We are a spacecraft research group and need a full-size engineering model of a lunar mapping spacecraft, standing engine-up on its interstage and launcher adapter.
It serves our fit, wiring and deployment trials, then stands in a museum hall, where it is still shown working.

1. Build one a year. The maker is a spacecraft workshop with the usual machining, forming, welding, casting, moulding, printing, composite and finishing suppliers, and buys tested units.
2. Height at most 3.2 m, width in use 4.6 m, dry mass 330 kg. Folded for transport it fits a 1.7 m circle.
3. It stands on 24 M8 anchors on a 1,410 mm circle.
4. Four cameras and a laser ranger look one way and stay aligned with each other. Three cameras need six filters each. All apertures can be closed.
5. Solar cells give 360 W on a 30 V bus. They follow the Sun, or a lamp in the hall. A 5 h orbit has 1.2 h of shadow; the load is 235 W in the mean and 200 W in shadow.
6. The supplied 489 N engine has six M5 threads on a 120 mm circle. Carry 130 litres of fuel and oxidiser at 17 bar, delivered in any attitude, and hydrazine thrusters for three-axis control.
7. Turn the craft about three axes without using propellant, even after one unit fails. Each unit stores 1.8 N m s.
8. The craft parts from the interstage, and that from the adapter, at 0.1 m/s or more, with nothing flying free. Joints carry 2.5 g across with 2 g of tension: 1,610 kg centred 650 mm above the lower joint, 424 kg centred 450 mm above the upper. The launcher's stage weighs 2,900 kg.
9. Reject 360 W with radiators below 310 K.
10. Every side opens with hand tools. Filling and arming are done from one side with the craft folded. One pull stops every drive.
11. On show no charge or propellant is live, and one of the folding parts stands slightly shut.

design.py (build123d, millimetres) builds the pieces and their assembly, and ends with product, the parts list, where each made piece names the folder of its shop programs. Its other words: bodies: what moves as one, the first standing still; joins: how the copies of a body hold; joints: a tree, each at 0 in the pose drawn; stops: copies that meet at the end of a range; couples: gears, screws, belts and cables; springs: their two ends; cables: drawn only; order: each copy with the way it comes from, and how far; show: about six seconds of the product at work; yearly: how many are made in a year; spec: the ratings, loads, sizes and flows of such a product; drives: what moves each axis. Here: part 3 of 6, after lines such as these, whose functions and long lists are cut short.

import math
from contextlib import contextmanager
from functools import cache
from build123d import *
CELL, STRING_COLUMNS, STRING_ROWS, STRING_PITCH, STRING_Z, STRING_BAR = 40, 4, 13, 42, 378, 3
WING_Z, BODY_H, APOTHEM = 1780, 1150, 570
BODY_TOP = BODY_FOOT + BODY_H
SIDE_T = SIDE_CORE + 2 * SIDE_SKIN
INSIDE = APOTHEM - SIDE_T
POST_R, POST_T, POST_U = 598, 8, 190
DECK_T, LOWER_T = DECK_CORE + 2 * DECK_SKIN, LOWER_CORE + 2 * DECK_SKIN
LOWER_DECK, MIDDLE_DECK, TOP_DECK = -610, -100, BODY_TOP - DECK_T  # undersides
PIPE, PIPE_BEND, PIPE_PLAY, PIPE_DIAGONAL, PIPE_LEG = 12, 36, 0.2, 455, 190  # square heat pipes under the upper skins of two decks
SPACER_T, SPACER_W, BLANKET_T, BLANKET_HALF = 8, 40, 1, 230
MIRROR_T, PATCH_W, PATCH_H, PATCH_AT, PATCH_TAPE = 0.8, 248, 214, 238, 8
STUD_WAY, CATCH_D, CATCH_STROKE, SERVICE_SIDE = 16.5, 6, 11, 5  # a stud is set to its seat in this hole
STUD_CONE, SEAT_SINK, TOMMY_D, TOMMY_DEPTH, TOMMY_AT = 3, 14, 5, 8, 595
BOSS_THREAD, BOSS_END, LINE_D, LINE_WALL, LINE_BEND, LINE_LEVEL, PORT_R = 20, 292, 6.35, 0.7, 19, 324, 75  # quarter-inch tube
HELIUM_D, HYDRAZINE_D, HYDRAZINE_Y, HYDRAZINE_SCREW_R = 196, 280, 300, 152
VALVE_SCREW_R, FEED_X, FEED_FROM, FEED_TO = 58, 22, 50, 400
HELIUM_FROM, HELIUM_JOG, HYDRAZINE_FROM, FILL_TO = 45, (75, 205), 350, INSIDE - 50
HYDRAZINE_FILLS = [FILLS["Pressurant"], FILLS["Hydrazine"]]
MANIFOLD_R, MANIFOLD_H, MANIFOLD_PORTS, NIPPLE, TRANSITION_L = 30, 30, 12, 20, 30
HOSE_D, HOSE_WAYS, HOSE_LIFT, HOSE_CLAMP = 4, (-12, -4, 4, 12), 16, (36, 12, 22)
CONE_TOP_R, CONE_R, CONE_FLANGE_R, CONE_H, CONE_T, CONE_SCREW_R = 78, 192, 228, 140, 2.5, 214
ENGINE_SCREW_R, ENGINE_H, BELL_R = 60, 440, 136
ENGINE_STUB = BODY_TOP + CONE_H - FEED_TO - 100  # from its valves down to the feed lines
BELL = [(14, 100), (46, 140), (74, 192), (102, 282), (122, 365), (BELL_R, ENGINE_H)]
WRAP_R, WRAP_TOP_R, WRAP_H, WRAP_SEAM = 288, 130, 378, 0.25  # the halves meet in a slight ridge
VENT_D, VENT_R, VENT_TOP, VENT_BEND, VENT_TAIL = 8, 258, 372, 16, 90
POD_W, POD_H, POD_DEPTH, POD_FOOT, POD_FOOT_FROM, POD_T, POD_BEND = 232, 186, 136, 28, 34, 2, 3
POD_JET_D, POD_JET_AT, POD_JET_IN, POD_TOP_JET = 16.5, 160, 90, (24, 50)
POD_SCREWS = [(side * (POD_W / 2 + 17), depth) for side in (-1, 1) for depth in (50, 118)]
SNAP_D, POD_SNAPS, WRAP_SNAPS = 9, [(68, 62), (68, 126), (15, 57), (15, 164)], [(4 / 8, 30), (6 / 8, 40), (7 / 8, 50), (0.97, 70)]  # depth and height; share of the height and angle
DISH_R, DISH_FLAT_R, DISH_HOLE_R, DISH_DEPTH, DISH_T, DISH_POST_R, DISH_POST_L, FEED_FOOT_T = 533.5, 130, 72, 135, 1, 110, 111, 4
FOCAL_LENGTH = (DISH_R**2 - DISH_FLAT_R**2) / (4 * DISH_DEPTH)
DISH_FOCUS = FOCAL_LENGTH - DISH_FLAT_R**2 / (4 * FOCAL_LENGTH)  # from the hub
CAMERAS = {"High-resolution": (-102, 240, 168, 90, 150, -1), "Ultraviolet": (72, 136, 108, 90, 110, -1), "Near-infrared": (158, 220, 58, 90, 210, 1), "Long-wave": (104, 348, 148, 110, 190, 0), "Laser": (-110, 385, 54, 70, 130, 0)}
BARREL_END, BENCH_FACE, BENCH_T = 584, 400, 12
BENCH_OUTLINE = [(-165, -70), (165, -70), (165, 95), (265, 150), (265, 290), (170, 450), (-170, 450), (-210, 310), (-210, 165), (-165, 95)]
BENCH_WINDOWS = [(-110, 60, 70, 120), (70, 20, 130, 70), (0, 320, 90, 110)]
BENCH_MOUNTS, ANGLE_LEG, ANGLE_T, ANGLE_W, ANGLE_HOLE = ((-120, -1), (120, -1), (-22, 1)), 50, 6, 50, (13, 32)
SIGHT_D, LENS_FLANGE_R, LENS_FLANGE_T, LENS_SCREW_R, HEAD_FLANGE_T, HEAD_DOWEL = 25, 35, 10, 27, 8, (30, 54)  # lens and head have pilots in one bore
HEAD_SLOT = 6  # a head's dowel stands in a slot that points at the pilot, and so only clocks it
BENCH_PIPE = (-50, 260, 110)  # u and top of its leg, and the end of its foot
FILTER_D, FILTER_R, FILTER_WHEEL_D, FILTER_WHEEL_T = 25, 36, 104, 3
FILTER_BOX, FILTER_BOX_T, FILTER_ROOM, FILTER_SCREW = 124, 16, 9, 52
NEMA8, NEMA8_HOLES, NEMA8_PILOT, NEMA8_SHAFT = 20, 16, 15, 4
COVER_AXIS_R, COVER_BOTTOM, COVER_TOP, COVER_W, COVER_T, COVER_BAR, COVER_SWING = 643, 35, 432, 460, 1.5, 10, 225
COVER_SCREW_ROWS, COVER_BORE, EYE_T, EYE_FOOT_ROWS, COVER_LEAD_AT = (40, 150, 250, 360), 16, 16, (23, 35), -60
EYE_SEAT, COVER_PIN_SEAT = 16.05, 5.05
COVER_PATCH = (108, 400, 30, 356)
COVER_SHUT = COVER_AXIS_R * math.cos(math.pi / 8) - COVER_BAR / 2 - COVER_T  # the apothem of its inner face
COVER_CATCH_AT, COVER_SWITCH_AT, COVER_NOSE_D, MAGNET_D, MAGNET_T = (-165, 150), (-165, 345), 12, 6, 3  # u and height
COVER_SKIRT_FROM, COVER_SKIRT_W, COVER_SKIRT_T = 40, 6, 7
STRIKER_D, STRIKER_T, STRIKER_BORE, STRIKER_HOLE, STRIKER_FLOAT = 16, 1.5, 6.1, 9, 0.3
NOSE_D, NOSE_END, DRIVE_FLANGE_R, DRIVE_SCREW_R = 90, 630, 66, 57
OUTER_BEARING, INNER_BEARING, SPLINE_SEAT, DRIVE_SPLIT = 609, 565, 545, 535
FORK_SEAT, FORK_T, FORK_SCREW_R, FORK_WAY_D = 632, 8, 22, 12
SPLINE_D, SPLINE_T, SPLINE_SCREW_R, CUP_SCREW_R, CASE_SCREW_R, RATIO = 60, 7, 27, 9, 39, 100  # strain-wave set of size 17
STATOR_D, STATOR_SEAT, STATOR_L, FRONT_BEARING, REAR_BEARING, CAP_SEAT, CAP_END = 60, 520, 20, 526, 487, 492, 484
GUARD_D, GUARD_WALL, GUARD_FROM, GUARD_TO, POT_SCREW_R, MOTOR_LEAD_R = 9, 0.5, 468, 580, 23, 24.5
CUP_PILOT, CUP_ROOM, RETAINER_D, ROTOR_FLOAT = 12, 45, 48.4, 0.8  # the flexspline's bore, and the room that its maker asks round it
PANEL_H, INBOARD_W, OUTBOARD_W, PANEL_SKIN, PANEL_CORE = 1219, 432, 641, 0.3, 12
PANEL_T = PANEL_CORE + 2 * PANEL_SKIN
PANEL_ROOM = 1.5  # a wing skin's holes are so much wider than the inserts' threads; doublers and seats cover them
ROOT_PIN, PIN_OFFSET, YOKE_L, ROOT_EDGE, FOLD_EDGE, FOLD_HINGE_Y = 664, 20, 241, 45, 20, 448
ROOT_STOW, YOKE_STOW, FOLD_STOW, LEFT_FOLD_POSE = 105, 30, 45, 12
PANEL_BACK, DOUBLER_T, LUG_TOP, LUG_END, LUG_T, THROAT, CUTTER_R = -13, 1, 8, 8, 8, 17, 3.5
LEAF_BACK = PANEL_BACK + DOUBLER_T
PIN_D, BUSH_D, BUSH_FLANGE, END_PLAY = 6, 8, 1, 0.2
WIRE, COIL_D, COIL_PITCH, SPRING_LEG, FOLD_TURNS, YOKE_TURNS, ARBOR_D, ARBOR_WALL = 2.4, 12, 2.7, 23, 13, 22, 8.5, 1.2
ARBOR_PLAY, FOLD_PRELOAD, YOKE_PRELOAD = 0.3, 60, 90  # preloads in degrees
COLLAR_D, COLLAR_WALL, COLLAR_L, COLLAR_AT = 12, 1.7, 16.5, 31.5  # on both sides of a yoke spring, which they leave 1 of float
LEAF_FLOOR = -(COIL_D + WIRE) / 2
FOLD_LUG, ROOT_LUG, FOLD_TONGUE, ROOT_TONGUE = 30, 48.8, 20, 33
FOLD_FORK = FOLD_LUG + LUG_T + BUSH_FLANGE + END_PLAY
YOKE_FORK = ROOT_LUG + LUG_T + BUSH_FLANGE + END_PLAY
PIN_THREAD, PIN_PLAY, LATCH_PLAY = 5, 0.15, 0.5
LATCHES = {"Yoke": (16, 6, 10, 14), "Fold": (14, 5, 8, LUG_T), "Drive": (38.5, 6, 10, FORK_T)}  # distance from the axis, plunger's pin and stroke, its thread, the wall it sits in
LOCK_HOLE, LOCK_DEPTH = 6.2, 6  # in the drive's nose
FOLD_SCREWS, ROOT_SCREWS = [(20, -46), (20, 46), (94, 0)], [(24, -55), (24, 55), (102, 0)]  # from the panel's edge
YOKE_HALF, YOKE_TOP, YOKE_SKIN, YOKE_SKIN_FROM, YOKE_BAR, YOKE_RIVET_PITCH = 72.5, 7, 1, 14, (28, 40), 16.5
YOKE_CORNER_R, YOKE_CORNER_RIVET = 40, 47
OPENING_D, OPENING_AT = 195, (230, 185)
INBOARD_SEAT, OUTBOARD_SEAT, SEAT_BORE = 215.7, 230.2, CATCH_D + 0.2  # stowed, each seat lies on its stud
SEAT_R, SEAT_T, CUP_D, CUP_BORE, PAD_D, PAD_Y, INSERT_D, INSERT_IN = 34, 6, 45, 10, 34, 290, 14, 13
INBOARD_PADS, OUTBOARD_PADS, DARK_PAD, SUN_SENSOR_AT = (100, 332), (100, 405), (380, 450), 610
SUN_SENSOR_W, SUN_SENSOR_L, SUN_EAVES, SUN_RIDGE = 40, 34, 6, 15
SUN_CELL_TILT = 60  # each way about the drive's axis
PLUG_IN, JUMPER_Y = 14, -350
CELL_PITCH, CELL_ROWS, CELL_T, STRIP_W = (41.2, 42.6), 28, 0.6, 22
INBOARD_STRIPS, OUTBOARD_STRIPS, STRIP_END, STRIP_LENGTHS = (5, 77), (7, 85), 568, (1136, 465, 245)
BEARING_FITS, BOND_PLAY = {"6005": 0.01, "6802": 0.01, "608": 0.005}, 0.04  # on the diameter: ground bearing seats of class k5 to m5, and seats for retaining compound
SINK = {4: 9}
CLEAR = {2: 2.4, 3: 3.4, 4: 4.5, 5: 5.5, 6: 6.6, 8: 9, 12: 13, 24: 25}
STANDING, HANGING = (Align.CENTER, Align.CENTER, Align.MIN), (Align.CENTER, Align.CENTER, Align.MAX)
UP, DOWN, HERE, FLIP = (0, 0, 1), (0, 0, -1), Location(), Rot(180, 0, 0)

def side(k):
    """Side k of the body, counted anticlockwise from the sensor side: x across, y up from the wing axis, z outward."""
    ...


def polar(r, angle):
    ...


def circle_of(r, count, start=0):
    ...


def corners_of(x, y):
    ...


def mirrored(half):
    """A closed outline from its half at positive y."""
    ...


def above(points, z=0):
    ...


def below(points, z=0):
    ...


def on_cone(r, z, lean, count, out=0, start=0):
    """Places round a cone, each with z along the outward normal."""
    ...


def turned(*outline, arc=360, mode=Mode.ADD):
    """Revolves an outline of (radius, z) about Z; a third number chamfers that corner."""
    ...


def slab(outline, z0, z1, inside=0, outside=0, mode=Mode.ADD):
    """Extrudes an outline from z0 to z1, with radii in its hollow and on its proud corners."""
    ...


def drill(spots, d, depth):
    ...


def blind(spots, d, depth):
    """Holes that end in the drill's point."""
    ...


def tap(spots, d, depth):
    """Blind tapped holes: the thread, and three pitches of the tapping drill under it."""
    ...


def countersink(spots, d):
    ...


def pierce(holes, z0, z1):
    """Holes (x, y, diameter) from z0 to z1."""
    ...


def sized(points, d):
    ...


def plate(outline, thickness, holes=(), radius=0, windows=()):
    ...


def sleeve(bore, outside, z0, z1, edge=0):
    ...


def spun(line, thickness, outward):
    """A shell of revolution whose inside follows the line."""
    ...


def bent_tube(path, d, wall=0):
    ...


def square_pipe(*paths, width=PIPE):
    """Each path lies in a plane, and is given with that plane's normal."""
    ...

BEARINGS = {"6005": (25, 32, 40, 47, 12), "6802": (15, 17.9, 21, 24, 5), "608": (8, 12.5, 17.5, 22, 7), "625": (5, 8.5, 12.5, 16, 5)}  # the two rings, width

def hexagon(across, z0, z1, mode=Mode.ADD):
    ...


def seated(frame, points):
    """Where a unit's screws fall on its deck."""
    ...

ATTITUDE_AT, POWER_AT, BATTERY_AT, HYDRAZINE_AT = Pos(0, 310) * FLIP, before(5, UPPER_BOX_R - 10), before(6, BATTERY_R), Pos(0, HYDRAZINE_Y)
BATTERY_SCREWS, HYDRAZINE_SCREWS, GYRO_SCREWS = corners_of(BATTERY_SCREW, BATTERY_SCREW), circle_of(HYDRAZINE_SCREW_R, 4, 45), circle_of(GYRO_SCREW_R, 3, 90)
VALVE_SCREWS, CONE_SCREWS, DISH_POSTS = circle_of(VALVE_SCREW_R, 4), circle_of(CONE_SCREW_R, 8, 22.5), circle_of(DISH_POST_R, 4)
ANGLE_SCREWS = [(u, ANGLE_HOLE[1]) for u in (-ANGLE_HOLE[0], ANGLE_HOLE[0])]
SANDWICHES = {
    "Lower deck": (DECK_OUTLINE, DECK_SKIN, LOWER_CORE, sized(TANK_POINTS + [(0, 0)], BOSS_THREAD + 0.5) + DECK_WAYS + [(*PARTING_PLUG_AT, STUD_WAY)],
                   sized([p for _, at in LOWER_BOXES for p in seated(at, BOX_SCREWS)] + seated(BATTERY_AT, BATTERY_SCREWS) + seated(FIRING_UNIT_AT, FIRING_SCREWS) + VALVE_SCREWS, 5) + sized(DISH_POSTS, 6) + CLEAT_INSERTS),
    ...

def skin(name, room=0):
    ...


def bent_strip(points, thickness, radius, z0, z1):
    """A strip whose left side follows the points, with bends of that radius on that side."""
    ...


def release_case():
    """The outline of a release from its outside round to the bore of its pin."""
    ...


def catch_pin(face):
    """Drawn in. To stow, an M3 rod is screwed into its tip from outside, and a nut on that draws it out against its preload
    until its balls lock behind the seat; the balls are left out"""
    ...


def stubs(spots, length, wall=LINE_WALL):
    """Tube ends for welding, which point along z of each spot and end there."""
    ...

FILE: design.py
MANIFOLD_SPOTS = on_cone(MANIFOLD_R + NIPPLE, HYDRAZINE_D + MANIFOLD_H - 10, 0, MANIFOLD_PORTS)


def make_hydrazine_tank():
    """On its top a manifold, with a titanium tube end for each thruster; on its side the tubes for liquid and gas."""
    fills = [(Pos(0, 0, WING_Z + MIDDLE_DECK + DECK_T) * HYDRAZINE_AT).inverse() * side(SERVICE_SIDE) * spot for spot in above(HYDRAZINE_FILLS, HYDRAZINE_FROM)]
    with BuildPart() as tank:
        with Locations((0, 0, HYDRAZINE_D / 2 + 8)):
            Sphere(HYDRAZINE_D / 2)
        turned((96, 0), (HYDRAZINE_SCREW_R + 9, 0), (HYDRAZINE_SCREW_R + 9, 5), (100, 5), (100, 60), (96, 60))
        turned((0, HYDRAZINE_D), (MANIFOLD_R, HYDRAZINE_D), (MANIFOLD_R, HYDRAZINE_D + MANIFOLD_H, 2), (0, HYDRAZINE_D + MANIFOLD_H))
        stubs(MANIFOLD_SPOTS, NIPPLE + 0.2)
        stubs(fills, 50)
        pierce(sized(HYDRAZINE_SCREWS, CLEAR[5]), 0, 5)
    return tank.part


def make_transition_joint():
    """Its maker friction-welds titanium to stainless steel under the collar. The titanium end, at z = 0, is welded to the manifold, and the other to a hose."""
    bore, r, middle = LINE_D / 2 - LINE_WALL, LINE_D / 2, TRANSITION_L / 2
    with BuildPart() as joint:
        turned((bore, 0), (r, 0), (r, middle - 5), (r + 1.5, middle - 3), (r + 1.5, middle + 3), (r, middle + 5), (r, TRANSITION_L), (bore, TRANSITION_L))
    return joint.part


def make_hose_clamp():
    """Its foot lies on z = 0, and the hoses run along y; base and cap are drawn as one"""
    with BuildPart() as clamp:
        Box(*HOSE_CLAMP, align=STANDING)
        drill([Pos(x, -HOSE_CLAMP[1] / 2, HOSE_LIFT) * Rot(90, 0, 0) for x in HOSE_WAYS], HOSE_D + 0.2, HOSE_CLAMP[1])
    return clamp.part


ENGINE_SCREWS = circle_of(ENGINE_SCREW_R, 6)


def cone_line():
    return Wire(FilletPolyline((45, CONE_H - CONE_T), (CONE_TOP_R, CONE_H - CONE_T), (CONE_R, 0), (CONE_FLANGE_R, 0), radius=9).edges())


def make_thrust_cone():
    shell = spun(cone_line(), CONE_T, Side.LEFT)
    with BuildPart() as cone:
        add(shell)
        pierce(sized(CONE_SCREWS + ENGINE_SCREWS, CLEAR[5]), 0, CONE_H)
    return cone.part


def make_main_engine():
    """z = 0 is its flange: valves below, chamber and bell above."""
    inner = [(r - 1.5, z) for r, z in BELL]
    with BuildPart() as engine:
        with BuildSketch(Plane.XZ):
            with BuildLine():
                Polyline(inner[0], (25, 76), (25, 16), (0, 16), (0, -20), (42, -20), (42, 0), (72, 0), (72, 10), (30, 14), (28, 78), BELL[0])
                Spline(*BELL)
                Line(BELL[-1], inner[-1])
                Spline(*inner)
            make_face()
        revolve(axis=Axis.Z)
        with Locations((-FEED_X, 0, -20), (FEED_X, 0, -20)):
            Cylinder(18, 80, align=HANGING)
        stubs(below([(-FEED_X, 0), (FEED_X, 0)], FEED_TO - BODY_TOP - CONE_H), ENGINE_STUB)
        pierce(sized(ENGINE_SCREWS, 5), 0, 16)
    return engine.part


def wrap_point(t, angle, inward=0):
    """A point of the white cone round the engine, with its slack folds; t is the share of its height."""
    a = math.radians(angle)
    slack = (9 * math.cos(6 * a + 3 * t) + 6 * math.cos(10 * a - 7 * t) + 5 * math.sin(11 * t + 2 * a) + 12 * math.sin(math.pi * t)) * math.sin(a) ** 2 * (1 - 0.5 * t)
    r = WRAP_R + (WRAP_TOP_R - WRAP_R) * t + slack
    x, y = polar(r - inward, angle)
    return Vector(x, y + WRAP_SEAM * r * (math.sin(a) - 1), WRAP_H * t)


def wrap_body(inward=0):
    """It runs on past both ends."""
    return Solid.make_loft([Wire([Edge.make_spline([wrap_point(k / 8, angle, inward) for angle in range(0, 360, 10)], periodic=True, parameters=list(range(37)))]) for k in range(-1, 10)])


def on_wrap(t, angle):
    round_it, up_it = wrap_point(t, angle + 1) - wrap_point(t, angle - 1), wrap_point(t + 0.01, angle) - wrap_point(t - 0.01, angle)
    return Location(Plane(wrap_point(t, angle), z_dir=round_it.cross(up_it)))


def make_snap():
    with BuildPart() as snap:
        turned((0, 0), (SNAP_D / 2, 0), (SNAP_D / 2, 1.2), (SNAP_D / 4, 2.5), (0, 2.5))
    return snap.part


def make_engine_wrap():
    outer, inner = wrap_body(), wrap_body(1.1 * BLANKET_T)
    with BuildPart() as wrap:
        add(outer)
        slab([(-400, 0.2), (400, 0.2), (400, 400), (-400, 400)], 0, WRAP_H, mode=Mode.INTERSECT)
        add(inner, mode=Mode.SUBTRACT)
    return wrap.part


VENT_LEAN = math.degrees(math.atan((WRAP_R - WRAP_TOP_R) / WRAP_H))
VENT_RISE, VENT_FLARE = 30, 2


@cache
def vent_path():
    """Vents the bays: up from the deck, along the inside of the wrap, over its rim and down outside; y is up."""
    knee = JernArc((0, VENT_RISE), (0, 1), VENT_BEND, -VENT_LEAN)
    climb = PolarLine(knee @ 1, VENT_TOP, 90 - VENT_LEAN)
    crown = JernArc(climb @ 1, climb % 1, VENT_BEND, 180 - VENT_FLARE)
    tail = PolarLine(crown @ 1, VENT_TAIL, direction=crown % 1)
    return Wire([edge for line in (Line((0, 3 - DECK_T), (0, VENT_RISE)), knee, climb, crown, tail) for edge in line.edges()])


def make_vent_line():
    return bent_tube(vent_path(), VENT_D, 1)


def make_vent_nozzle():
    with BuildPart() as nozzle:
        turned((VENT_D / 2 + 0.05, -14), (6, -14, 0.5), (6, 4), (14, 8), (14, 10), (3, 10), (3, 0), (VENT_D / 2 + 0.05, 0))
    return nozzle.part


def make_thruster_pod():
    """The front wall lies at y = 0; sides and roof are bent back from it, and the sides have feet."""
    half, bend, edge = POD_W / 2, POD_BEND + POD_T, POD_H - POD_BEND - POD_T
    walls = bent_strip([(POD_T - half, POD_DEPTH), (POD_T - half, POD_T), (half - POD_T, POD_T), (half - POD_T, POD_DEPTH)], POD_T, POD_BEND, bend + 4, edge - 2)
    roof = bent_strip([(POD_T, edge - 4), (POD_T, POD_H - POD_T), (POD_DEPTH, POD_H - POD_T)][::-1], POD_T, POD_BEND, bend + 2 - half, half - bend - 2)
    foot = bent_strip([(half, bend + 6), (half, POD_T), (half + POD_FOOT, POD_T)], POD_T, POD_BEND, -POD_DEPTH, -POD_FOOT_FROM)
    with BuildPart() as pod:
        add([walls, Plane.YZ * roof, Plane.XZ * foot, mirror(Plane.XZ * foot, Plane.YZ, mode=Mode.PRIVATE)])
        drill([Pos(way * half, POD_JET_IN, POD_JET_AT) * Rot(0, way * 90, 0) for way in (-1, 1)] + [Pos(*POD_TOP_JET, POD_H)], POD_JET_D, POD_T)
        pierce(sized(POD_SCREWS, CLEAR[5]), 0, POD_T)
    return pod.part


def make_pod_curtain():
    return plate(corners_of(POD_W / 2, POD_H / 2 - 1), BLANKET_T)


def jet_valve(d, length):
    turned((0, -length), (d / 2 - 1, -length, 1), (d / 2 - 1, -14), (d / 2, -14), (d / 2, 0), (d / 2 + 5, 0), (d / 2 + 5, 3), (0, 3))


def make_roll_thruster():
    with BuildPart() as thruster:
        jet_valve(16, 55)
        turned((0, 3), (10, 3), (10, 68), (9, 68), (2, 46), (0, 46))
    return thruster.part


def make_canted_thruster():
    with BuildPart() as thruster:
        jet_valve(16, 55)
        Cylinder(7, 30, align=STANDING)
        with Locations(Pos(0, 0, 30) * Rot(55, 0, 0)):
            Sphere(8)
            Cone(6, 9, 36, align=STANDING)
            with Locations((0, 0, 36)):
                Cone(9, 17, 24, align=STANDING)
                Cone(2, 16, 24, align=STANDING, mode=Mode.SUBTRACT)
    return thruster.part


def make_axial_thruster():
    with BuildPart() as thruster:
        turned((0, -80), (11, -80, 1), (11, -DECK_T), (12, -DECK_T), (12, 0), (21, 0), (21, 4), (15, 4), (15, 30), (6, 38), (18, 66), (17, 66), (3, 38), (0, 38))
    return thruster.part


# ---- Dish


def dish_line():
    """A parabola round a flat hub; it opens toward +z."""
    middle = ((DISH_FLAT_R + DISH_R) / 2, DISH_FLAT_R * (DISH_R - DISH_FLAT_R) / (4 * FOCAL_LENGTH))
    return Wire([Edge.make_line((DISH_HOLE_R, 0), (DISH_FLAT_R, 0)), Edge.make_bezier((DISH_FLAT_R, 0), middle, (DISH_R, DISH_DEPTH))])


def make_dish():
    shell = spun(dish_line(), DISH_T, Side.RIGHT)
    with BuildPart() as dish:
        add(shell)
        pierce(sized(DISH_POSTS, CLEAR[6]), -DISH_T, 0)
    return dish.part


DISH_POST_THREAD = (DISH_POST_L + 3, DISH_POST_L + 16)


def make_dish_post():
    with BuildPart() as post:
        turned((0, 0), (10, 0, 0.5), (10, DISH_POST_L, 0.5), (2.3, DISH_POST_L), (2.3, DISH_POST_THREAD[0]), (3, DISH_POST_THREAD[0]), (3, DISH_POST_THREAD[1], 0.6), (0, DISH_POST_THREAD[1]))
        tap(below([(0, 0)]), 6, 14)
    return post.part


def make_dish_feed():
    """Its splash plate lies at the focus; its foot is clamped between the hub and the four posts."""
    foot, back = DISH_POST_R + 10, -DISH_T - FEED_FOOT_T
    with BuildPart() as feed:
        turned((0, back), (foot, back), (foot, -DISH_T), (DISH_HOLE_R - 0.5, -DISH_T), (DISH_HOLE_R - 0.5, 0), (45, 0), (20, 40), (20, DISH_FOCUS - 76), (34, DISH_FOCUS - 36), (34, DISH_FOCUS - 14), (70, DISH_FOCUS), (70, DISH_FOCUS + 3), (0, DISH_FOCUS + 3))
        pierce(sized(DISH_POSTS, CLEAR[6]), back, 0)
    return feed.part



FILTER_SCREWS, NEMA8_SCREWS = corners_of(FILTER_SCREW, FILTER_SCREW), corners_of(NEMA8_HOLES / 2, NEMA8_HOLES / 2)
SIGHTS, LENS_SCREWS = [camera[:2] for camera in CAMERAS.values()], circle_of(LENS_SCREW_R, 4, 45)
CAMERA_SEATS = {name: Pos(u + way * FILTER_R, h) * Rot(0, 0, 90 + 90 * way) * FLIP for name, (u, h, *_, way) in CAMERAS.items()}  # on the back of the bench
BENCH_ENDS = {-1: MIDDLE_DECK + DECK_T, 1: TOP_DECK}
BENCH_HEAD_SCREWS, BENCH_DOWELS = ([p for seat in CAMERA_SEATS.values() for p in seated(seat, points)] for points in (FILTER_SCREWS, [HEAD_DOWEL]))
BENCH_LENS_SCREWS = [(u + x, h + y) for u, h in SIGHTS for x, y in LENS_SCREWS]
BENCH_ANGLE_SCREWS = [(u + x, BENCH_ENDS[end] - end * y) for u, end in BENCH_MOUNTS for x, y in ANGLE_SCREWS]


def make_optical_bench():
    with BuildPart() as bench:
        slab(BENCH_OUTLINE, 0, BENCH_T, 12, 12)
        for u, h, width, height in BENCH_WINDOWS:
            slab([(u + x, h + y) for x, y in corners_of(width / 2, height / 2)], 0, BENCH_T, outside=15, mode=Mode.SUBTRACT)
        pierce(sized(SIGHTS, SIGHT_D) + sized(BENCH_HEAD_SCREWS + BENCH_DOWELS, 4) + sized(BENCH_LENS_SCREWS, CLEAR[4]) + sized(BENCH_ANGLE_SCREWS, 5), 0, BENCH_T)
        countersink(below(BENCH_LENS_SCREWS), SINK[4])
    return bench.part


def make_bench_pipe():
    """Down the back of the bench, and along the deck over that deck's own pipe."""
    (u, top, end), floor = BENCH_PIPE, BENCH_ENDS[-1] + PIPE / 2
    return square_pipe((Wire(FilletPolyline((u, top), (u, floor), (end, floor), radius=PIPE_BEND).edges()), UP))


def make_bench_angle():
    """Its corner lies along z."""
    with BuildPart() as angle:
        slab([(0, 0), (ANGLE_LEG, 0), (ANGLE_LEG, ANGLE_T), (ANGLE_T, ANGLE_T), (ANGLE_T, ANGLE_LEG), (0, ANGLE_LEG)], -ANGLE_W / 2, ANGLE_W / 2)
        drill(ANGLE_SPOTS[0] + ANGLE_SPOTS[1], CLEAR[5], ANGLE_T)
    return angle.part


ANGLE_SPOTS = [[Pos(y, ANGLE_T, z) * Rot(-90, 0, 0) for z, y in ANGLE_SCREWS], [Pos(ANGLE_T, y, z) * Rot(0, 90, 0) for z, y in ANGLE_SCREWS]]


PILOT = [(10, -5), (SIGHT_D / 2 - 0.01, -5, 0.4), (SIGHT_D / 2 - 0.01, 0)]


def make_lens(name):
    """A barrel with a stepped baffle and its front lens, on a flange; it is focused for its own distance from the head."""
    r, length = CAMERAS[name][2] / 2, BARREL_END - BENCH_FACE
    with BuildPart() as lens:
        turned(*PILOT, (LENS_FLANGE_R, 0), (LENS_FLANGE_R, LENS_FLANGE_T), (22, LENS_FLANGE_T), (22, 14), (r, 30 + r / 3), (r, length), (r - 2, length), (r - 2, length - 30), (0.85 * r, length - 30), (0.85 * r, length - 60),
               (0.76 * r, length - 60), (0.76 * r, length - 85), (0.4 * r, length - 85 + r / 8), (0, length - 85 + r / 6), (0, 2), (10, 2))
        pierce(sized(LENS_SCREWS, 4), 0, LENS_FLANGE_T)
    return lens.part


def make_camera_head(name):
    """On a square flange, which covers the filter housing and clears its motor where there is one."""
    d, length, way = CAMERAS[name][3:]
    flange = Pos(-FILTER_R * abs(way), 0)
    x, y = seated(flange, [HEAD_DOWEL])[0]
    with BuildPart() as head:
        slab(seated(flange, corners_of(FILTER_BOX / 2, FILTER_BOX / 2)), 0, HEAD_FLANGE_T, outside=10)
        pierce(sized(seated(flange, FILTER_SCREWS), CLEAR[4]) + [(0, 0, 20)] + [(-FILTER_R, 0, NEMA8 + 9)] * abs(way), 0, HEAD_FLANGE_T)
        with BuildSketch(), Locations((x, y)):
            SlotOverall(HEAD_SLOT, 4, rotation=math.degrees(math.atan2(y, x)))
        extrude(amount=HEAD_FLANGE_T, mode=Mode.SUBTRACT)
        turned(*PILOT, (20, 0), (20, 38), (d / 2, 38, 3), (d / 2, 38 + length, 3), (0, 38 + length), (0, 12), (10, 12))
        with Locations((0, 0, 38 + length)):
            Box(32, 13, 8, align=STANDING)
    return head.part


def make_filter_housing():
    """z = 0 lies on the bench; the line of sight is on +x."""
    with BuildPart() as housing:
        slab(corners_of(FILTER_BOX / 2, FILTER_BOX / 2), 0, FILTER_BOX_T, outside=10)
        drill(below([(0, 0)]), FILTER_WHEEL_D + 4, FILTER_ROOM)
        pierce([(FILTER_R, 0, SIGHT_D), (0, 0, NEMA8_PILOT), (*HEAD_DOWEL, 4)] + sized(FILTER_SCREWS, CLEAR[4]) + sized(NEMA8_SCREWS, CLEAR[2]), 0, FILTER_BOX_T)
    return housing.part


def flatted(d, flat, z0, z1, mode=Mode.ADD):
    with BuildSketch(Plane.XY.offset(z0)) as section:
        Circle(d / 2)
        split(bisect_by=Plane.YZ.offset(flat), keep=Keep.BOTTOM)
    extrude(section.sketch, z1 - z0, dir=(0, 0, 1), mode=mode)


def make_filter_wheel():
    with BuildPart() as wheel:
        Cylinder(FILTER_WHEEL_D / 2, FILTER_WHEEL_T, align=STANDING)
        pierce(sized(circle_of(FILTER_R, 6), FILTER_D + 0.2), 0, FILTER_WHEEL_T)
        flatted(NEMA8_SHAFT + 0.1, 1.55, 0, FILTER_WHEEL_T, Mode.SUBTRACT)
    return wheel.part


def make_filter():
    return sleeve(0, FILTER_D, 0, FILTER_WHEEL_T)


def make_filter_motor():
    """NEMA 8 with its encoder; z = 0 is its face."""
    with BuildPart() as motor:
        slab(corners_of(NEMA8 / 2, NEMA8 / 2), 0, 30, outside=2)
        turned((0, 30), (9.5, 30), (9.5, 36, 0.5), (0, 36))
        Cylinder(NEMA8_PILOT / 2 - 0.05, 1.5, align=HANGING)
        pierce([(0, 0, NEMA8_SHAFT + 0.06)], -1.5, 24)
        pierce(sized(NEMA8_SCREWS, 2), 0, 4)
    return motor.part


def make_filter_motor_shaft():
    with BuildPart() as shaft:
        Cylinder(NEMA8_SHAFT / 2, 24, align=STANDING)
        flatted(NEMA8_SHAFT, 1.5, 2 - FILTER_BOX_T, 0)
    return shaft.part


# ---- Sensor cover

COVER_H = COVER_TOP - COVER_BOTTOM
EYE_REACH = COVER_AXIS_R - POST_R


def make_cover_eye():
    """The hinge axis is z, the post lies toward -x; the seat takes the gear motor or the bearing."""
    with BuildPart() as eye:
        slab(mirrored([(-EYE_REACH, 7), (-22, 7), (-12, 12), (12, 12)]), 0, EYE_T, 10, 2.5)
        slab(mirrored([(-EYE_REACH, 7), (6 - EYE_REACH, 7)]), EYE_T, EYE_FOOT_ROWS[1] + 6, outside=2.5)
        drill(below([(0, 0)]), EYE_SEAT, 10)
        pierce([(0, 0, 13)], 0, EYE_T)
        drill(EYE_SCREW_SPOTS, CLEAR[4], 6)
        drill([EYE_SET_SPOT], 3, 5)
    return eye.part


EYE_SCREW_SPOTS = [Pos(6 - EYE_REACH, 0, h) * Rot(0, 90, 0) for h in EYE_FOOT_ROWS]
COVER_SCREW_SPOTS = [Pos(0, -COVER_BAR / 2, h) * Rot(90, 0, 0) for h in COVER_SCREW_ROWS]
EYE_SET_SPOT, COVER_SET_SPOT = Pos(12, 0, 5) * Rot(0, 90, 0), Pos(0, -COVER_BAR / 2, 6) * Rot(90, 0, 0)


def make_cover_bar():
    with BuildPart() as bar:
        Box(COVER_BAR, COVER_BAR, COVER_H, align=STANDING)
        blind(below([(0, 0)]), 4, COVER_BORE)
        blind(above([(0, 0)], COVER_H), COVER_PIN_SEAT, COVER_BORE)
        drill(COVER_SCREW_SPOTS, 4, COVER_BAR)
        drill([COVER_SET_SPOT], 3, COVER_BAR)
    return bar.part


def on_cover(u, h):
    """Where a point of the sensor side falls on the shut cover."""
    return COVER_AXIS_R * math.sin(math.pi / 8) - u, h - COVER_BOTTOM


COVER_EDGE = [(COVER_W, 0), (COVER_W, COVER_H - 66), (COVER_W - 86, COVER_H)]


def make_sensor_cover():
    holes = [(0, h, CLEAR[4]) for h in COVER_SCREW_ROWS] + [(*on_cover(*COVER_CATCH_AT), STRIKER_HOLE)]
    return plate([(-COVER_BAR / 2, 12), (12, 12), (24, 0), *COVER_EDGE, (-COVER_BAR / 2, COVER_H)], COVER_T, holes, 3)


STRIKER_SEAT = (STRIKER_BORE, -STRIKER_T, COVER_T - 0.2)


def make_cover_striker():
    """Hardened; the catch pin's balls, 7 across, lock behind its flange and draw that onto the cover's outer face, at z = 0.
    It floats in the cover's hole, and is bonded with the cover shut and the pin through it"""
    (bore, back, front), spigot = STRIKER_SEAT, STRIKER_HOLE / 2 - STRIKER_FLOAT
    with BuildPart() as striker:
        turned((bore / 2, back), (STRIKER_D / 2, back, 0.3), (STRIKER_D / 2, 0), (spigot, 0), (spigot, front), (bore / 2, front, 0.4))
    return striker.part

def make_cover_skirt():
    """Shut, it keeps dust from the optics; if the cover is shaken, it meets the aperture plate before the cover can reach a barrel"""
    with BuildPart() as skirt_ring:
        with BuildSketch() as plan:
            Polygon((COVER_SKIRT_FROM, 0), *COVER_EDGE, (COVER_SKIRT_FROM, COVER_H), align=None)
            offset(amount=-1, kind=Kind.INTERSECTION)
            offset(amount=-COVER_SKIRT_W, kind=Kind.INTERSECTION, mode=Mode.SUBTRACT)
        extrude(plan.sketch, COVER_SKIRT_T)
    return skirt_ring.part


COVER_RELEASE_THREAD = (-SIDE_T - SPACER_T, 0)


def make_cover_release():
    """The launch latch: the shut cover lies on its nose, and its pin locks behind the cover's striker"""
    nose, last = INSIDE - COVER_SHUT, COVER_RELEASE_THREAD[0]
    with BuildPart() as unit:
        turned((CATCH_D / 2 + 0.02, nose), (COVER_NOSE_D / 2, nose, 0.5), (COVER_NOSE_D / 2, last), (8, last, 0.4), (8, 0), *release_case())
    return unit.part


def make_cover_catch_pin():
    return catch_pin(COVER_SHUT)


def make_cover_switch():
    """A reed switch under the blanket, which the shut cover's magnet closes; z = 0 is the inner skin"""
    return sleeve(0, 8, -18, SIDE_T + SPACER_T - 1, 0.6)


def make_cover_magnet():
    return sleeve(0, MAGNET_D, 0, MAGNET_T, 0.15)


def make_cover_patch():
    x0, x1, y0, y1 = COVER_PATCH
    return plate([(x0, y0), (x1, y0), (x1, y1), (x0, y1)], MIRROR_T, radius=3)


def make_cover_motor():
    with BuildPart() as motor:
        turned((0, -62), (8, -62, 0.5), (8, 0, 0.3), (2.03, 0), (2.03, -10), (0, -10))
    return motor.part


def make_cover_motor_shaft():
    with BuildPart() as shaft:
        turned((0, -10), (2, -10), (2, 8), (0, 8))
        flatted(3.98, 1.5, 8, 19)
    return shaft.part


def make_cover_pin():
    return sleeve(0, 5, 0, 28, 0.3)


# ---- Wing drive; z is the apothem

DRIVE_SCREWS, CASE_SCREWS, FORK_SCREWS = circle_of(DRIVE_SCREW_R, 6), circle_of(CASE_SCREW_R, 4, 45), circle_of(FORK_SCREW_R, 4)
SPLINE_SCREWS, CUP_SCREWS, POT_SCREWS = circle_of(SPLINE_SCREW_R, 6), circle_of(CUP_SCREW_R, 6), circle_of(POT_SCREW_R, 2)
SPLINE_FACE, BEARING_STOP = SPLINE_SEAT - SPLINE_T, OUTER_BEARING + BEARINGS["6005"][4]
LOCK_POINT = (-LATCHES["Drive"][0], 0)


def make_drive_housing():
    """Both output bearings sit in one bore; the recess at the nose is the labyrinth."""
    r = NOSE_D / 2
    with BuildPart() as housing:
        turned((33, DRIVE_SPLIT, 0.5), (r, DRIVE_SPLIT, 0.5), (r, INSIDE - 6), (DRIVE_FLANGE_R, INSIDE - 6, 0.5), (DRIVE_FLANGE_R, INSIDE, 0.5), (r, INSIDE), (r, NOSE_END, 2), (32.5, NOSE_END, 0.5), (32.5, BEARING_STOP + 3), (21, BEARING_STOP + 3),
               (21, BEARING_STOP), (23.5, BEARING_STOP), (23.5, INNER_BEARING + 1.75), (RETAINER_D / 2 + 0.05, INNER_BEARING + 1), (RETAINER_D / 2 + 0.05, SPLINE_SEAT, 0.3),
               (SPLINE_D / 2, SPLINE_SEAT), (SPLINE_D / 2, SPLINE_FACE, 0.5), (33, SPLINE_FACE))
        pierce(sized(DRIVE_SCREWS, CLEAR[4]), INSIDE - 6, INSIDE)
        tap(below(CASE_SCREWS, DRIVE_SPLIT), 4, 11)
        tap(below(SPLINE_SCREWS, SPLINE_SEAT), 3, 7)
        blind(above([LOCK_POINT], NOSE_END), LOCK_HOLE, LOCK_DEPTH)
    return housing.part


def bearing_seat(bearing, z0, z1):
    """Diameter and ends of a ground seat."""
    return BEARINGS[bearing][0] + BEARING_FITS[bearing], z0, z1


OUTPUT_SEATS = [bearing_seat("6005", INNER_BEARING, BEARING_STOP), (CUP_PILOT - 0.01, INNER_BEARING - 3, INNER_BEARING)]  # and the flexspline's pilot
ROTOR_SEATS = [bearing_seat("6802", REAR_BEARING - 1, REAR_BEARING + 5), bearing_seat("6802", FRONT_BEARING, FRONT_BEARING + 6)]


def make_output_shaft():
    seat, (pilot, end, _) = OUTPUT_SEATS[0][0] / 2, OUTPUT_SEATS[1]
    with BuildPart() as shaft:
        turned((GUARD_D / 2 + 0.05, end, 0.3), (pilot / 2, end, 0.3), (pilot / 2, INNER_BEARING), (seat, INNER_BEARING, 0.5), (seat, BEARING_STOP), (15.5, BEARING_STOP), (15.5, BEARING_STOP + 3.5),
               (32, BEARING_STOP + 3.5, 0.5), (32, FORK_SEAT, 0.5), (9.98, FORK_SEAT), (9.98, FORK_SEAT + 3, 0.5), (4, FORK_SEAT + 3, 0.5), (4, GUARD_TO), (GUARD_D / 2 + 0.05, GUARD_TO))
        pierce(sized(FORK_SCREWS, 4), BEARING_STOP + 3.5, FORK_SEAT)
        tap(below(CUP_SCREWS, INNER_BEARING), 3, 8)
    return shaft.part


def make_inner_spacer():
    return sleeve(25.2, 31, INNER_BEARING + 12, OUTER_BEARING, 0.3)


def make_outer_spacer():
    return sleeve(41, 46.8, INNER_BEARING + 12, OUTER_BEARING, 0.3)


def make_bearing_retainer():
    """The circular spline presses it on the inner bearing; it and the two spacers are faced to fit at assembly."""
    lip = INNER_BEARING - 2
    with BuildPart() as retainer:
        turned((CUP_ROOM / 2, SPLINE_SEAT, 0.2), (RETAINER_D / 2, SPLINE_SEAT, 0.3), (RETAINER_D / 2, INNER_BEARING, 0.3), (21, INNER_BEARING, 0.3), (21, lip), (CUP_ROOM / 2, lip))
    return retainer.part


def make_circular_spline():
    with BuildPart() as spline:
        turned((21.7, SPLINE_FACE), (SPLINE_D / 2 - 0.01, SPLINE_FACE, 0.3), (SPLINE_D / 2 - 0.01, SPLINE_SEAT, 0.4), (21.7, SPLINE_SEAT))
        pierce(sized(SPLINE_SCREWS, CLEAR[3]), SPLINE_FACE, SPLINE_SEAT)
    return spline.part


def make_flexspline():
    boss = INNER_BEARING - 4
    with BuildPart() as cup:
        turned((21.1, SPLINE_FACE), (21.5, SPLINE_FACE), (21.5, boss + 0.6), (15, boss + 0.6), (15, INNER_BEARING), (CUP_PILOT / 2, INNER_BEARING), (CUP_PILOT / 2, boss), (21.1, boss))
        pierce(sized(CUP_SCREWS, CLEAR[3]), boss, INNER_BEARING)
    return cup.part


def make_wave_generator():
    return sleeve(15, 42, SPLINE_FACE, SPLINE_SEAT, 0.3)


def make_motor_housing():
    r = NOSE_D / 2
    with BuildPart() as housing:
        turned((STATOR_D / 2, CAP_SEAT, 0.5), (r, CAP_SEAT, 0.5), (r, DRIVE_SPLIT, 0.5), (32.98, DRIVE_SPLIT), (32.98, SPLINE_FACE - 0.5, 0.4), (30.5, SPLINE_FACE - 0.5), (30.5, DRIVE_SPLIT - 1), (10.7, DRIVE_SPLIT - 1), (10.7, FRONT_BEARING + 5),
               (12, FRONT_BEARING + 5), (12, FRONT_BEARING - 2, 0.5), (27, FRONT_BEARING - 2), (27, STATOR_SEAT), (STATOR_D / 2, STATOR_SEAT))
        pierce(sized(CASE_SCREWS, CLEAR[4]), CAP_SEAT, DRIVE_SPLIT)
    return housing.part


def make_motor_cap():
    with BuildPart() as cap:
        turned((10.7, CAP_END), (NOSE_D / 2, CAP_END, 1), (NOSE_D / 2, CAP_SEAT, 0.5), (STATOR_D / 2 - 0.02, CAP_SEAT), (STATOR_D / 2 - 0.02, CAP_SEAT + 3, 0.5), (12, CAP_SEAT + 3, 0.5), (12, REAR_BEARING - ROTOR_FLOAT), (10.7, REAR_BEARING - ROTOR_FLOAT))
        pierce(sized(CASE_SCREWS, CLEAR[4]) + sized(POT_SCREWS, 3) + [(0, MOTOR_LEAD_R, 6)], CAP_END, CAP_SEAT + 3)
    return cap.part


def make_rotor_washer():
    """The rear bearing floats in the cap against it; free, it is 2 high."""
    return sleeve(21.2, 23.7, REAR_BEARING - ROTOR_FLOAT, REAR_BEARING)


def make_rotor_shaft():
    """Hollow, and too thin for a heavy press: wave generator and magnets are bonded on."""
    (d, tail, rear), (_, front, step) = ROTOR_SEATS
    magnets, generator = (17.8 - BOND_PLAY) / 2, (15 - BOND_PLAY) / 2
    with BuildPart() as shaft:
        turned((5.25, tail), (d / 2, tail, 0.4), (d / 2, rear), (magnets, rear, 0.3), (magnets, front, 0.3), (d / 2, front), (d / 2, step), (generator, step + 1), (generator, SPLINE_SEAT, 0.4), (5.25, SPLINE_SEAT))
    return shaft.part


def make_drive_stator():
    return sleeve(38, STATOR_D - 0.04, STATOR_SEAT - STATOR_L, STATOR_SEAT, 0.5)


def make_drive_rotor():
    return sleeve(17.8, 37.4, STATOR_SEAT - STATOR_L + 2, STATOR_SEAT - 2, 0.3)


def make_cable_guard():
    """Turns with the wing, and keeps its cable off the rotor."""
    return sleeve(GUARD_D - 2 * GUARD_WALL, GUARD_D, GUARD_FROM, GUARD_TO)


def make_potentiometer():
    with BuildPart() as case:
        turned((7.03, CAP_END - 10), (17, CAP_END - 10, 1), (17, CAP_END), (7.03, CAP_END))
        slab(corners_of(POT_SCREW_R + 4, 5), CAP_END - 2, CAP_END, outside=4)
        pierce(sized(POT_SCREWS, CLEAR[3]) + [(0, 0, 14.06)], CAP_END - 10, CAP_END)
    return case.part


def make_potentiometer_hub():
    return sleeve(GUARD_D + 0.05, 14, CAP_END - 12, CAP_END - 1)


# ---- Hinges. When the wing is open the tongues of two leaves butt in front of the pin,
# and a sprung plunger in the inner leaf's lug drops into an ear of the outer one


def pin_spots(distance):
    return [Pos(0, way * distance, 0) * Rot(-way * 90, 0, 0) for way in (-1, 1)]


FORK_PIN_SPOTS = [Pos(PIN_OFFSET, 0, ROOT_PIN - FORK_SEAT) * spot for spot in pin_spots(ROOT_LUG + LUG_T)]
YOKE_PIN_SPOTS = [Pos(x, 0) * spot for x in (0, YOKE_L) for spot in pin_spots(YOKE_HALF)]


def plunger_spot(kind, lug):
    """The plunger's nose on an inner leaf; z points at the ear."""
    return Pos(LATCHES[kind][0], lug + LUG_T, 0) * Rot(-90, 0, 0)


def ear_spot(kind, lug):
    return Rot(0, 0, 180) * plunger_spot(kind, lug)


FORK_PLUNGER_SPOT = Pos(PIN_OFFSET, ROOT_LUG + LUG_T, ROOT_PIN - FORK_SEAT - LATCHES["Yoke"][0]) * Rot(-90, 0, 0)
YOKE_EAR_SPOTS = [ear_spot("Yoke", YOKE_FORK), Pos(YOKE_L, 0) * plunger_spot("Yoke", YOKE_FORK)]


def ear(kind, lug, width, top, swing, at=0, way=1):
    """Lengthens an outer lug past the pin; the plunger rides on it through the whole swing."""
    r, d, _, _ = LATCHES[kind]
    end, crest = -r - d / 2 - 3, math.ceil(r * math.sin(math.radians(min(swing, 90))) + d / 2 + 0.9)
    laid = lambda points: [(at + way * x, -way * y) for x, y in points]
    shoulder = [(0, lug + width), (-LUG_END, lug + width), (-LUG_END, lug + LUG_T)] if width > LUG_T else [(0, lug + LUG_T)]
    slab(laid([(end, lug), (0, lug), *shoulder, (end, lug + LUG_T)]), LEAF_BACK, top, CUTTER_R)
    slab(laid([(end, lug), (LUG_END, lug), (LUG_END, lug + LUG_T), (end, lug + LUG_T)]), top, crest)


def make_plunger(kind):
    """Its nose is z = 0; it is set flush with the lug by its hexagon."""
    _, d, thread, wall = LATCHES[kind]
    with BuildPart() as body:
        turned((0, -wall - 2), (thread / 2, -wall - 2, 0.5), (thread / 2, 0, 0.5), (0, 0))
        hexagon(d + 2, -wall - 7, -wall - 2)
        pierce([(0, 0, d + 0.02)], -d - 5, 0)
        pierce([(0, 0, 3.05)], -wall - 7, 0)
    return body.part


def make_plunger_pin(kind):
    """With the knob that a finger draws it back by; the spring inside is left out"""
    _, d, _, wall = LATCHES[kind]
    back = -wall - 7
    with BuildPart() as pin:
        turned((0, back - 7), (d / 2 + 2, back - 7, 0.5), (d / 2 + 2, back - 4), (d / 2, back - 3), (d / 2, back), (1.5, back), (1.5, -5), (d / 2 - 0.01, -5), (d / 2 - 0.01, d, 0.4), (0, d))
    return pin.part


def fork_edge(tongue, lug, width):
    """Half of the edge of a leaf whose lugs lie outside those of its mate."""
    return [(THROAT, tongue), (0, tongue), (0, lug - LUG_T - BUSH_FLANGE - END_PLAY - 4), (THROAT, lug - LUG_T - BUSH_FLANGE - END_PLAY - 4), (THROAT, lug), (-LUG_END, lug), (-LUG_END, lug + width)]


def leaf(edge, screws, lug, tongue, latch, outer):
    """A triangular frame on three screws; two ribs run from its apex to the lugs."""
    (x0, y0), (apex, _) = [(edge + x, y) for x, y in screws[1:]]
    start = fork_edge(tongue, lug, LUG_T) if outer else [(THROAT, tongue), (0, tongue), (0, lug), (-LUG_END, lug), (-LUG_END, lug + LUG_T)]
    knee, tip = edge + 2, apex - 8
    r, d, thread, wall = LATCHES[latch]
    boss = wall - LUG_T
    inside = [(r - 8, lug), (r - 8, lug - boss), (knee - 2 + (tip - 10 - knee) * boss / lug, lug - boss)] if boss else [(knee - 2, lug)]
    with BuildPart() as part:
        slab(mirrored(start + [(edge + 2, lug + LUG_T), (x0 - 4, y0 + 8), (x0 + 7, y0 + 8), (apex + 9, 6)]), LEAF_BACK, LEAF_FLOOR, CUTTER_R)
        slab(mirrored([(tip, 4), (knee, lug + LUG_T), (-LUG_END, lug + LUG_T), (-LUG_END, lug), *inside, (tip - 12, 0)])[:-1] + [(tip, -4)], LEAF_FLOOR, LUG_TOP, CUTTER_R)
        window = lug * (tip - 12 - edge - 12) / (tip - 12 - knee + 2)
        slab([(edge + 12, window - 2.5), (edge + 12, 2.5 - window), (tip - 17, 0)], LEAF_BACK, LEAF_FLOOR, outside=CUTTER_R, mode=Mode.SUBTRACT)
        pierce([(edge + x, y, CLEAR[4]) for x, y in screws], LEAF_BACK, LEAF_FLOOR)
        if outer:
            ear(latch, lug, LUG_T, LUG_TOP, FOLD_STOW)
            drill([ear_spot(latch, lug)], d + LATCH_PLAY, LUG_T)
        else:
            drill([plunger_spot(latch, lug)], thread, wall)
        drill(pin_spots(lug + LUG_T), PIN_D if outer else BUSH_D, LUG_T)
    return part.part


def make_bright_leaf():
    return leaf(FOLD_EDGE, FOLD_SCREWS, FOLD_FORK, FOLD_TONGUE, "Fold", True)


def make_black_leaf():
    return leaf(FOLD_EDGE, FOLD_SCREWS, FOLD_LUG, FOLD_TONGUE, "Fold", False)


def make_root_leaf():
    return leaf(ROOT_EDGE, ROOT_SCREWS, ROOT_LUG, ROOT_TONGUE, "Yoke", False)


def make_root_fork():
    """On the output shaft: z outward from its flange, x toward the hinge pin, y along the pin."""
    pin, half = ROOT_PIN - FORK_SEAT, ROOT_LUG + LUG_T
    front, floor, back = (PIN_OFFSET + z for z in (LEAF_BACK, LEAF_FLOOR, LUG_TOP))
    _, _, thread, wall = LATCHES["Yoke"]
    with BuildPart() as fork:
        slab(mirrored([(32, 24), (back, ROOT_LUG - 6), (back, half), (front, half), (LOCK_POINT[0] - 9, 9)]), 0, FORK_T, 10)
        for way in (-1, 1):
            ell = lambda first, inner: [(x, way * y) for x, y in ((front, first), (floor, first), (floor, inner), (back, inner), (back, half), (front, half))]
            slab(ell(ROOT_TONGUE - 8, half - wall), FORK_T, pin - 13, 3.1)
            slab(ell(ROOT_TONGUE, half - wall), pin - 13, pin - 8, 3.1)
            slab(ell(ROOT_TONGUE, ROOT_LUG), pin - 8, pin, 3.1)
            slab([(x, way * y) for x, y in ((front, ROOT_LUG), (back, ROOT_LUG), (back, half), (front, half))], pin, pin + LUG_END)
        drill(below([(0, 0)]), 20, 4)
        pierce([(0, 0, FORK_WAY_D), (*LOCK_POINT, LATCHES["Drive"][2])] + sized(FORK_SCREWS, CLEAR[4]), 0, FORK_T)
        drill(FORK_PIN_SPOTS, BUSH_D, LUG_T)
        drill([FORK_PLUNGER_SPOT], thread, wall + 2)
    return fork.part


YOKE_RAIL = (YOKE_FORK + YOKE_HALF) / 2
YOKE_RIVETS = [(YOKE_L / 2 + YOKE_RIVET_PITCH * k, way * YOKE_RAIL) for k in range(-6, 7) for way in (-1, 1)] + [(x, YOKE_RIVET_PITCH * k) for x in (sum(YOKE_BAR) / 2, YOKE_L - sum(YOKE_BAR) / 2) for k in range(-3, 4)]
YOKE_RIVETS += mirrored([(x, 3 * YOKE_RIVET_PITCH) for x in (YOKE_CORNER_RIVET, YOKE_L - YOKE_CORNER_RIVET)])


def make_yoke_frame():
    both = lambda end: mirrored(end + [(YOKE_L - x, y) for x, y in end[::-1]])
    with BuildPart() as frame:
        slab(both(fork_edge(ROOT_TONGUE, YOKE_FORK, YOKE_HALF - YOKE_FORK)), LEAF_BACK, LEAF_FLOOR, CUTTER_R)
        slab(both([(YOKE_BAR[0], YOKE_FORK), (-LUG_END, YOKE_FORK), (-LUG_END, YOKE_HALF)]), LEAF_FLOOR, YOKE_TOP, CUTTER_R)
        slab(both([(YOKE_BAR[1], YOKE_FORK)]), LEAF_BACK, YOKE_TOP, outside=YOKE_CORNER_R, mode=Mode.SUBTRACT)
        ear("Yoke", YOKE_FORK, YOKE_HALF - YOKE_FORK, YOKE_TOP, ROOT_STOW)
        ear("Yoke", YOKE_FORK, YOKE_HALF - YOKE_FORK, YOKE_TOP, YOKE_STOW, YOKE_L, -1)
        drill(YOKE_EAR_SPOTS, LATCHES["Yoke"][1] + LATCH_PLAY, LUG_T)
        pierce(sized(YOKE_RIVETS, 3.1), LEAF_BACK, YOKE_TOP)
        drill(YOKE_PIN_SPOTS, PIN_D, YOKE_HALF - YOKE_FORK)
    return frame.part


def make_yoke_skin():
    return plate(mirrored([(YOKE_SKIN_FROM, YOKE_HALF), (YOKE_L - YOKE_SKIN_FROM, YOKE_HALF)]), YOKE_SKIN, sized(YOKE_RIVETS, 3.1), 2)


def make_hinge_bush():
    """Sold 0.04 over its hole."""
    with BuildPart() as bush:
        turned((PIN_D / 2, -LUG_T), (BUSH_D / 2 + 0.02, -LUG_T, 0.3), (BUSH_D / 2 + 0.02, 0), (6, 0), (6, BUSH_FLANGE), (PIN_D / 2, BUSH_FLANGE))
    return bush.part


def hinge_pin(half):
    """Ground to 0.04 under the bushes; its nuts seat on its shoulders, and so don't pinch the lugs."""
    shoulder, r = half + PIN_PLAY, PIN_THREAD / 2
    with BuildPart() as pin:
        turned(*mirrored([(0, shoulder + 5), (r - 0.5, shoulder + 5), (r, shoulder + 4.5), (r, shoulder), (PIN_D / 2 - 0.02, shoulder)]))
    return pin.part


def make_fold_pin():
    return hinge_pin(FOLD_FORK + LUG_T)


def make_yoke_pin():
    return hinge_pin(YOKE_HALF)


def make_fold_arbor():
    return sleeve(ARBOR_D - 2 * ARBOR_WALL, ARBOR_D, ARBOR_PLAY - FOLD_LUG, FOLD_LUG - ARBOR_PLAY)


def make_yoke_arbor():
    return sleeve(ARBOR_D - 2 * ARBOR_WALL, ARBOR_D, ARBOR_PLAY - ROOT_LUG, ROOT_LUG - ARBOR_PLAY)


def make_spring_collar():
    return sleeve(COLLAR_D - 2 * COLLAR_WALL, COLLAR_D, 0, COLLAR_L)


def spring_ends(turns, wound=0):
    """The tips of a torsion spring's legs; it lies along z, and its legs leave the coil at -y."""
    half = turns * COIL_PITCH / 2
    return Vector(-SPRING_LEG, -COIL_D / 2, -half), Vector(SPRING_LEG, -COIL_D / 2, half + COIL_PITCH * wound / 360).rotate(Axis.Z, wound)


def torsion_spring(turns, wound=0):
    first, last = spring_ends(turns, wound)
    with BuildPart() as spring:
        turned(((COIL_D - WIRE) / 2, first.Z - WIRE / 2, 0.2), ((COIL_D + WIRE) / 2 + 0.01, first.Z - WIRE / 2, 0.2), ((COIL_D + WIRE) / 2 + 0.01, last.Z + WIRE / 2, 0.2), ((COIL_D - WIRE) / 2, last.Z + WIRE / 2, 0.2))
        with Locations(Pos(first) * Rot(0, -90, 0), Pos(last) * Rot(0, 0, wound) * Rot(0, 90, 0)):
            Cylinder(WIRE / 2 - 0.01, SPRING_LEG - 1, align=HANGING)
    return spring.part


def make_fold_spring():
    return torsion_spring(FOLD_TURNS)


def make_wound_fold_spring():
    """The same spring as it sits in the left wing, whose fold stands a little shut."""
    return torsion_spring(FOLD_TURNS, LEFT_FOLD_POSE)


def make_yoke_spring():
    return torsion_spring(YOKE_TURNS)



FOLD_LEAF_POINTS = [(x, way * FOLD_HINGE_Y + y) for way in (-1, 1) for x, y in FOLD_SCREWS]
PANEL_WIDTHS, SEAT_X = {"Inboard": INBOARD_W, "Outboard": OUTBOARD_W}, {"Inboard": INBOARD_SEAT, "Outboard": OUTBOARD_SEAT}
SEAT_PLACES = {"Inboard": Pos(SEAT_X["Inboard"], 0) * Rot(0, 0, 180), "Outboard": Pos(SEAT_X["Outboard"], 0)}
SEAT_SCREWS = circle_of(SEAT_R, 3)
EDGE_INSERTS = {name: [(x, y) for x in (INSERT_IN, width - INSERT_IN) for y in (INSERT_IN - PANEL_H / 2, middle, PANEL_H / 2 - INSERT_IN)] for (name, width), middle in zip(PANEL_WIDTHS.items(), (88, 45))}
PANEL_PLUGS = {"Inboard": [(PLUG_IN, 0), (INBOARD_W - PLUG_IN, JUMPER_Y)], "Outboard": [(PLUG_IN, JUMPER_Y)]}


def wing_sandwich(name, leaf_screws, openings):
    holes = openings + [(SEAT_X[name], 0, CUP_BORE)] + sized(EDGE_INSERTS[name], INSERT_D + 0.2)
    return mirrored([(0, PANEL_H / 2), (PANEL_WIDTHS[name], PANEL_H / 2)]), PANEL_SKIN, PANEL_CORE, holes, sized(leaf_screws, 4) + sized(seated(SEAT_PLACES[name], SEAT_SCREWS), 3)


SANDWICHES["Inboard"] = wing_sandwich("Inboard", ROOT_SCREWS + [(INBOARD_W - x, y) for x, y in FOLD_LEAF_POINTS], [])
SANDWICHES["Outboard"] = wing_sandwich("Outboard", FOLD_LEAF_POINTS, [(*OPENING_AT, OPENING_D)])


def make_inboard_skin():
    return skin("Inboard", PANEL_ROOM)


def make_outboard_skin():
    return skin("Outboard", PANEL_ROOM)


def make_fold_doubler():
    return plate(mirrored([(2, 62), (26, 68), (116, 16)]), DOUBLER_T, sized(FOLD_SCREWS, CLEAR[4]), 6)


def make_root_doubler():
    return plate(mirrored([(2, 70), (96, 70), (120, 46)]), DOUBLER_T, sized(ROOT_SCREWS, CLEAR[4]), 4)


def make_hold_down_seat():
    """Hardened: the catch pin's balls lock behind the edge of its bore, and bear there with the whole preload."""
    with BuildPart() as seat:
        slab(circle_of(SEAT_R + 14, 3), 0, SEAT_T, outside=6)
        pierce([(0, 0, SEAT_BORE)] + sized(SEAT_SCREWS, CLEAR[3]), 0, SEAT_T)
        countersink(above([(0, 0)], SEAT_T), SEAT_SINK)
    return seat.part


def make_hold_down_cup():
    with BuildPart() as cup:
        turned((CUP_BORE / 2, 0), (CUP_D / 2, 0), (CUP_D / 2, 2), (15, 3), (13, 8), (9, 8), (9, 3), (CUP_BORE / 2, 3))
    return cup.part


def make_snubber_pad():
    return sleeve(11, PAD_D, 0, 2)


def make_dark_pad():
    return sleeve(0, 28, 0, DOUBLER_T)


def make_edge_insert():
    return sleeve(4, INSERT_D, -0.3, PANEL_T + 0.3)


def make_sun_sensor():
    """A low roof with a cell in each hipped end; the cells lean apart about the drive's axis, x, and the wing turns toward the brighter one."""
    x, y = SUN_SENSOR_W / 2, SUN_SENSOR_L / 2
    ridge = y - (SUN_RIDGE - SUN_EAVES) / math.tan(math.radians(SUN_CELL_TILT))
    with BuildPart() as sensor:
        with BuildSketch(Plane.XZ):
            Polygon((-x, 0), (x, 0), (x, SUN_EAVES), (0, SUN_RIDGE), (-x, SUN_EAVES), align=None)
        extrude(amount=y, both=True)
        with BuildSketch(Plane.YZ):
            Polygon((-y, 0), (y, 0), (y, SUN_EAVES), (ridge, SUN_RIDGE), (-ridge, SUN_RIDGE), (-y, SUN_EAVES), align=None)
        extrude(amount=x, both=True, mode=Mode.INTERSECT)
        slab(corners_of(9, 28), 0, 2, outside=4)
    return sensor.part


def make_panel_plug():
    with BuildPart() as plug:
        slab(corners_of(8, 13), 0, 9, outside=2)
    return plug.part


def cell_points(name, count):
    """The grid of cells, less those where a fitting stands; what is still too many comes off the outer column."""
    width, (across, up) = PANEL_WIDTHS[name], CELL_PITCH
    columns = int(width // across)
    taken = sized(EDGE_INSERTS[name], INSERT_D + 1) + sized(PANEL_PLUGS[name], 32) + [(SEAT_X[name], 0, CUP_D + 2)] + [(*OPENING_AT, OPENING_D + 6), (SUN_SENSOR_AT, 0, 66)] * (name == "Outboard")
    grid = [(width / 2 + (i - (columns - 1) / 2) * across, (j - (CELL_ROWS - 1) / 2) * up) for i in range(columns) for j in range(CELL_ROWS)]
    return [(x, y) for x, y in grid if all(math.hypot(max(abs(x - a) - CELL / 2, 0), max(abs(y - b) - CELL / 2, 0)) > d / 2 for a, b, d in taken)][:count]


def cell_sheet(name, strings, length=STRING_COLUMNS * STRING_ROWS):
    """Cells and cover glass on their interconnected backing; z = 0 lies on the skin, and they stand toward -z."""
    points = cell_points(name, strings * length)
    first, *others = [Face.make_rect(CELL_PITCH[0] + 0.2, CELL_PITCH[1] + 0.2, Plane((x, y, 0))) for x, y in points]
    backing = first.fuse(*others)
    with BuildPart() as sheet:
        extrude(backing, CELL_T / 2, dir=(0, 0, -1))
        with Locations(*above(points, -CELL_T / 2)):
            Box(CELL, CELL, CELL_T / 2, align=HANGING)
    return sheet.part


def make_inboard_cells():
    return cell_sheet("Inboard", INBOARD_STRIPS[0])
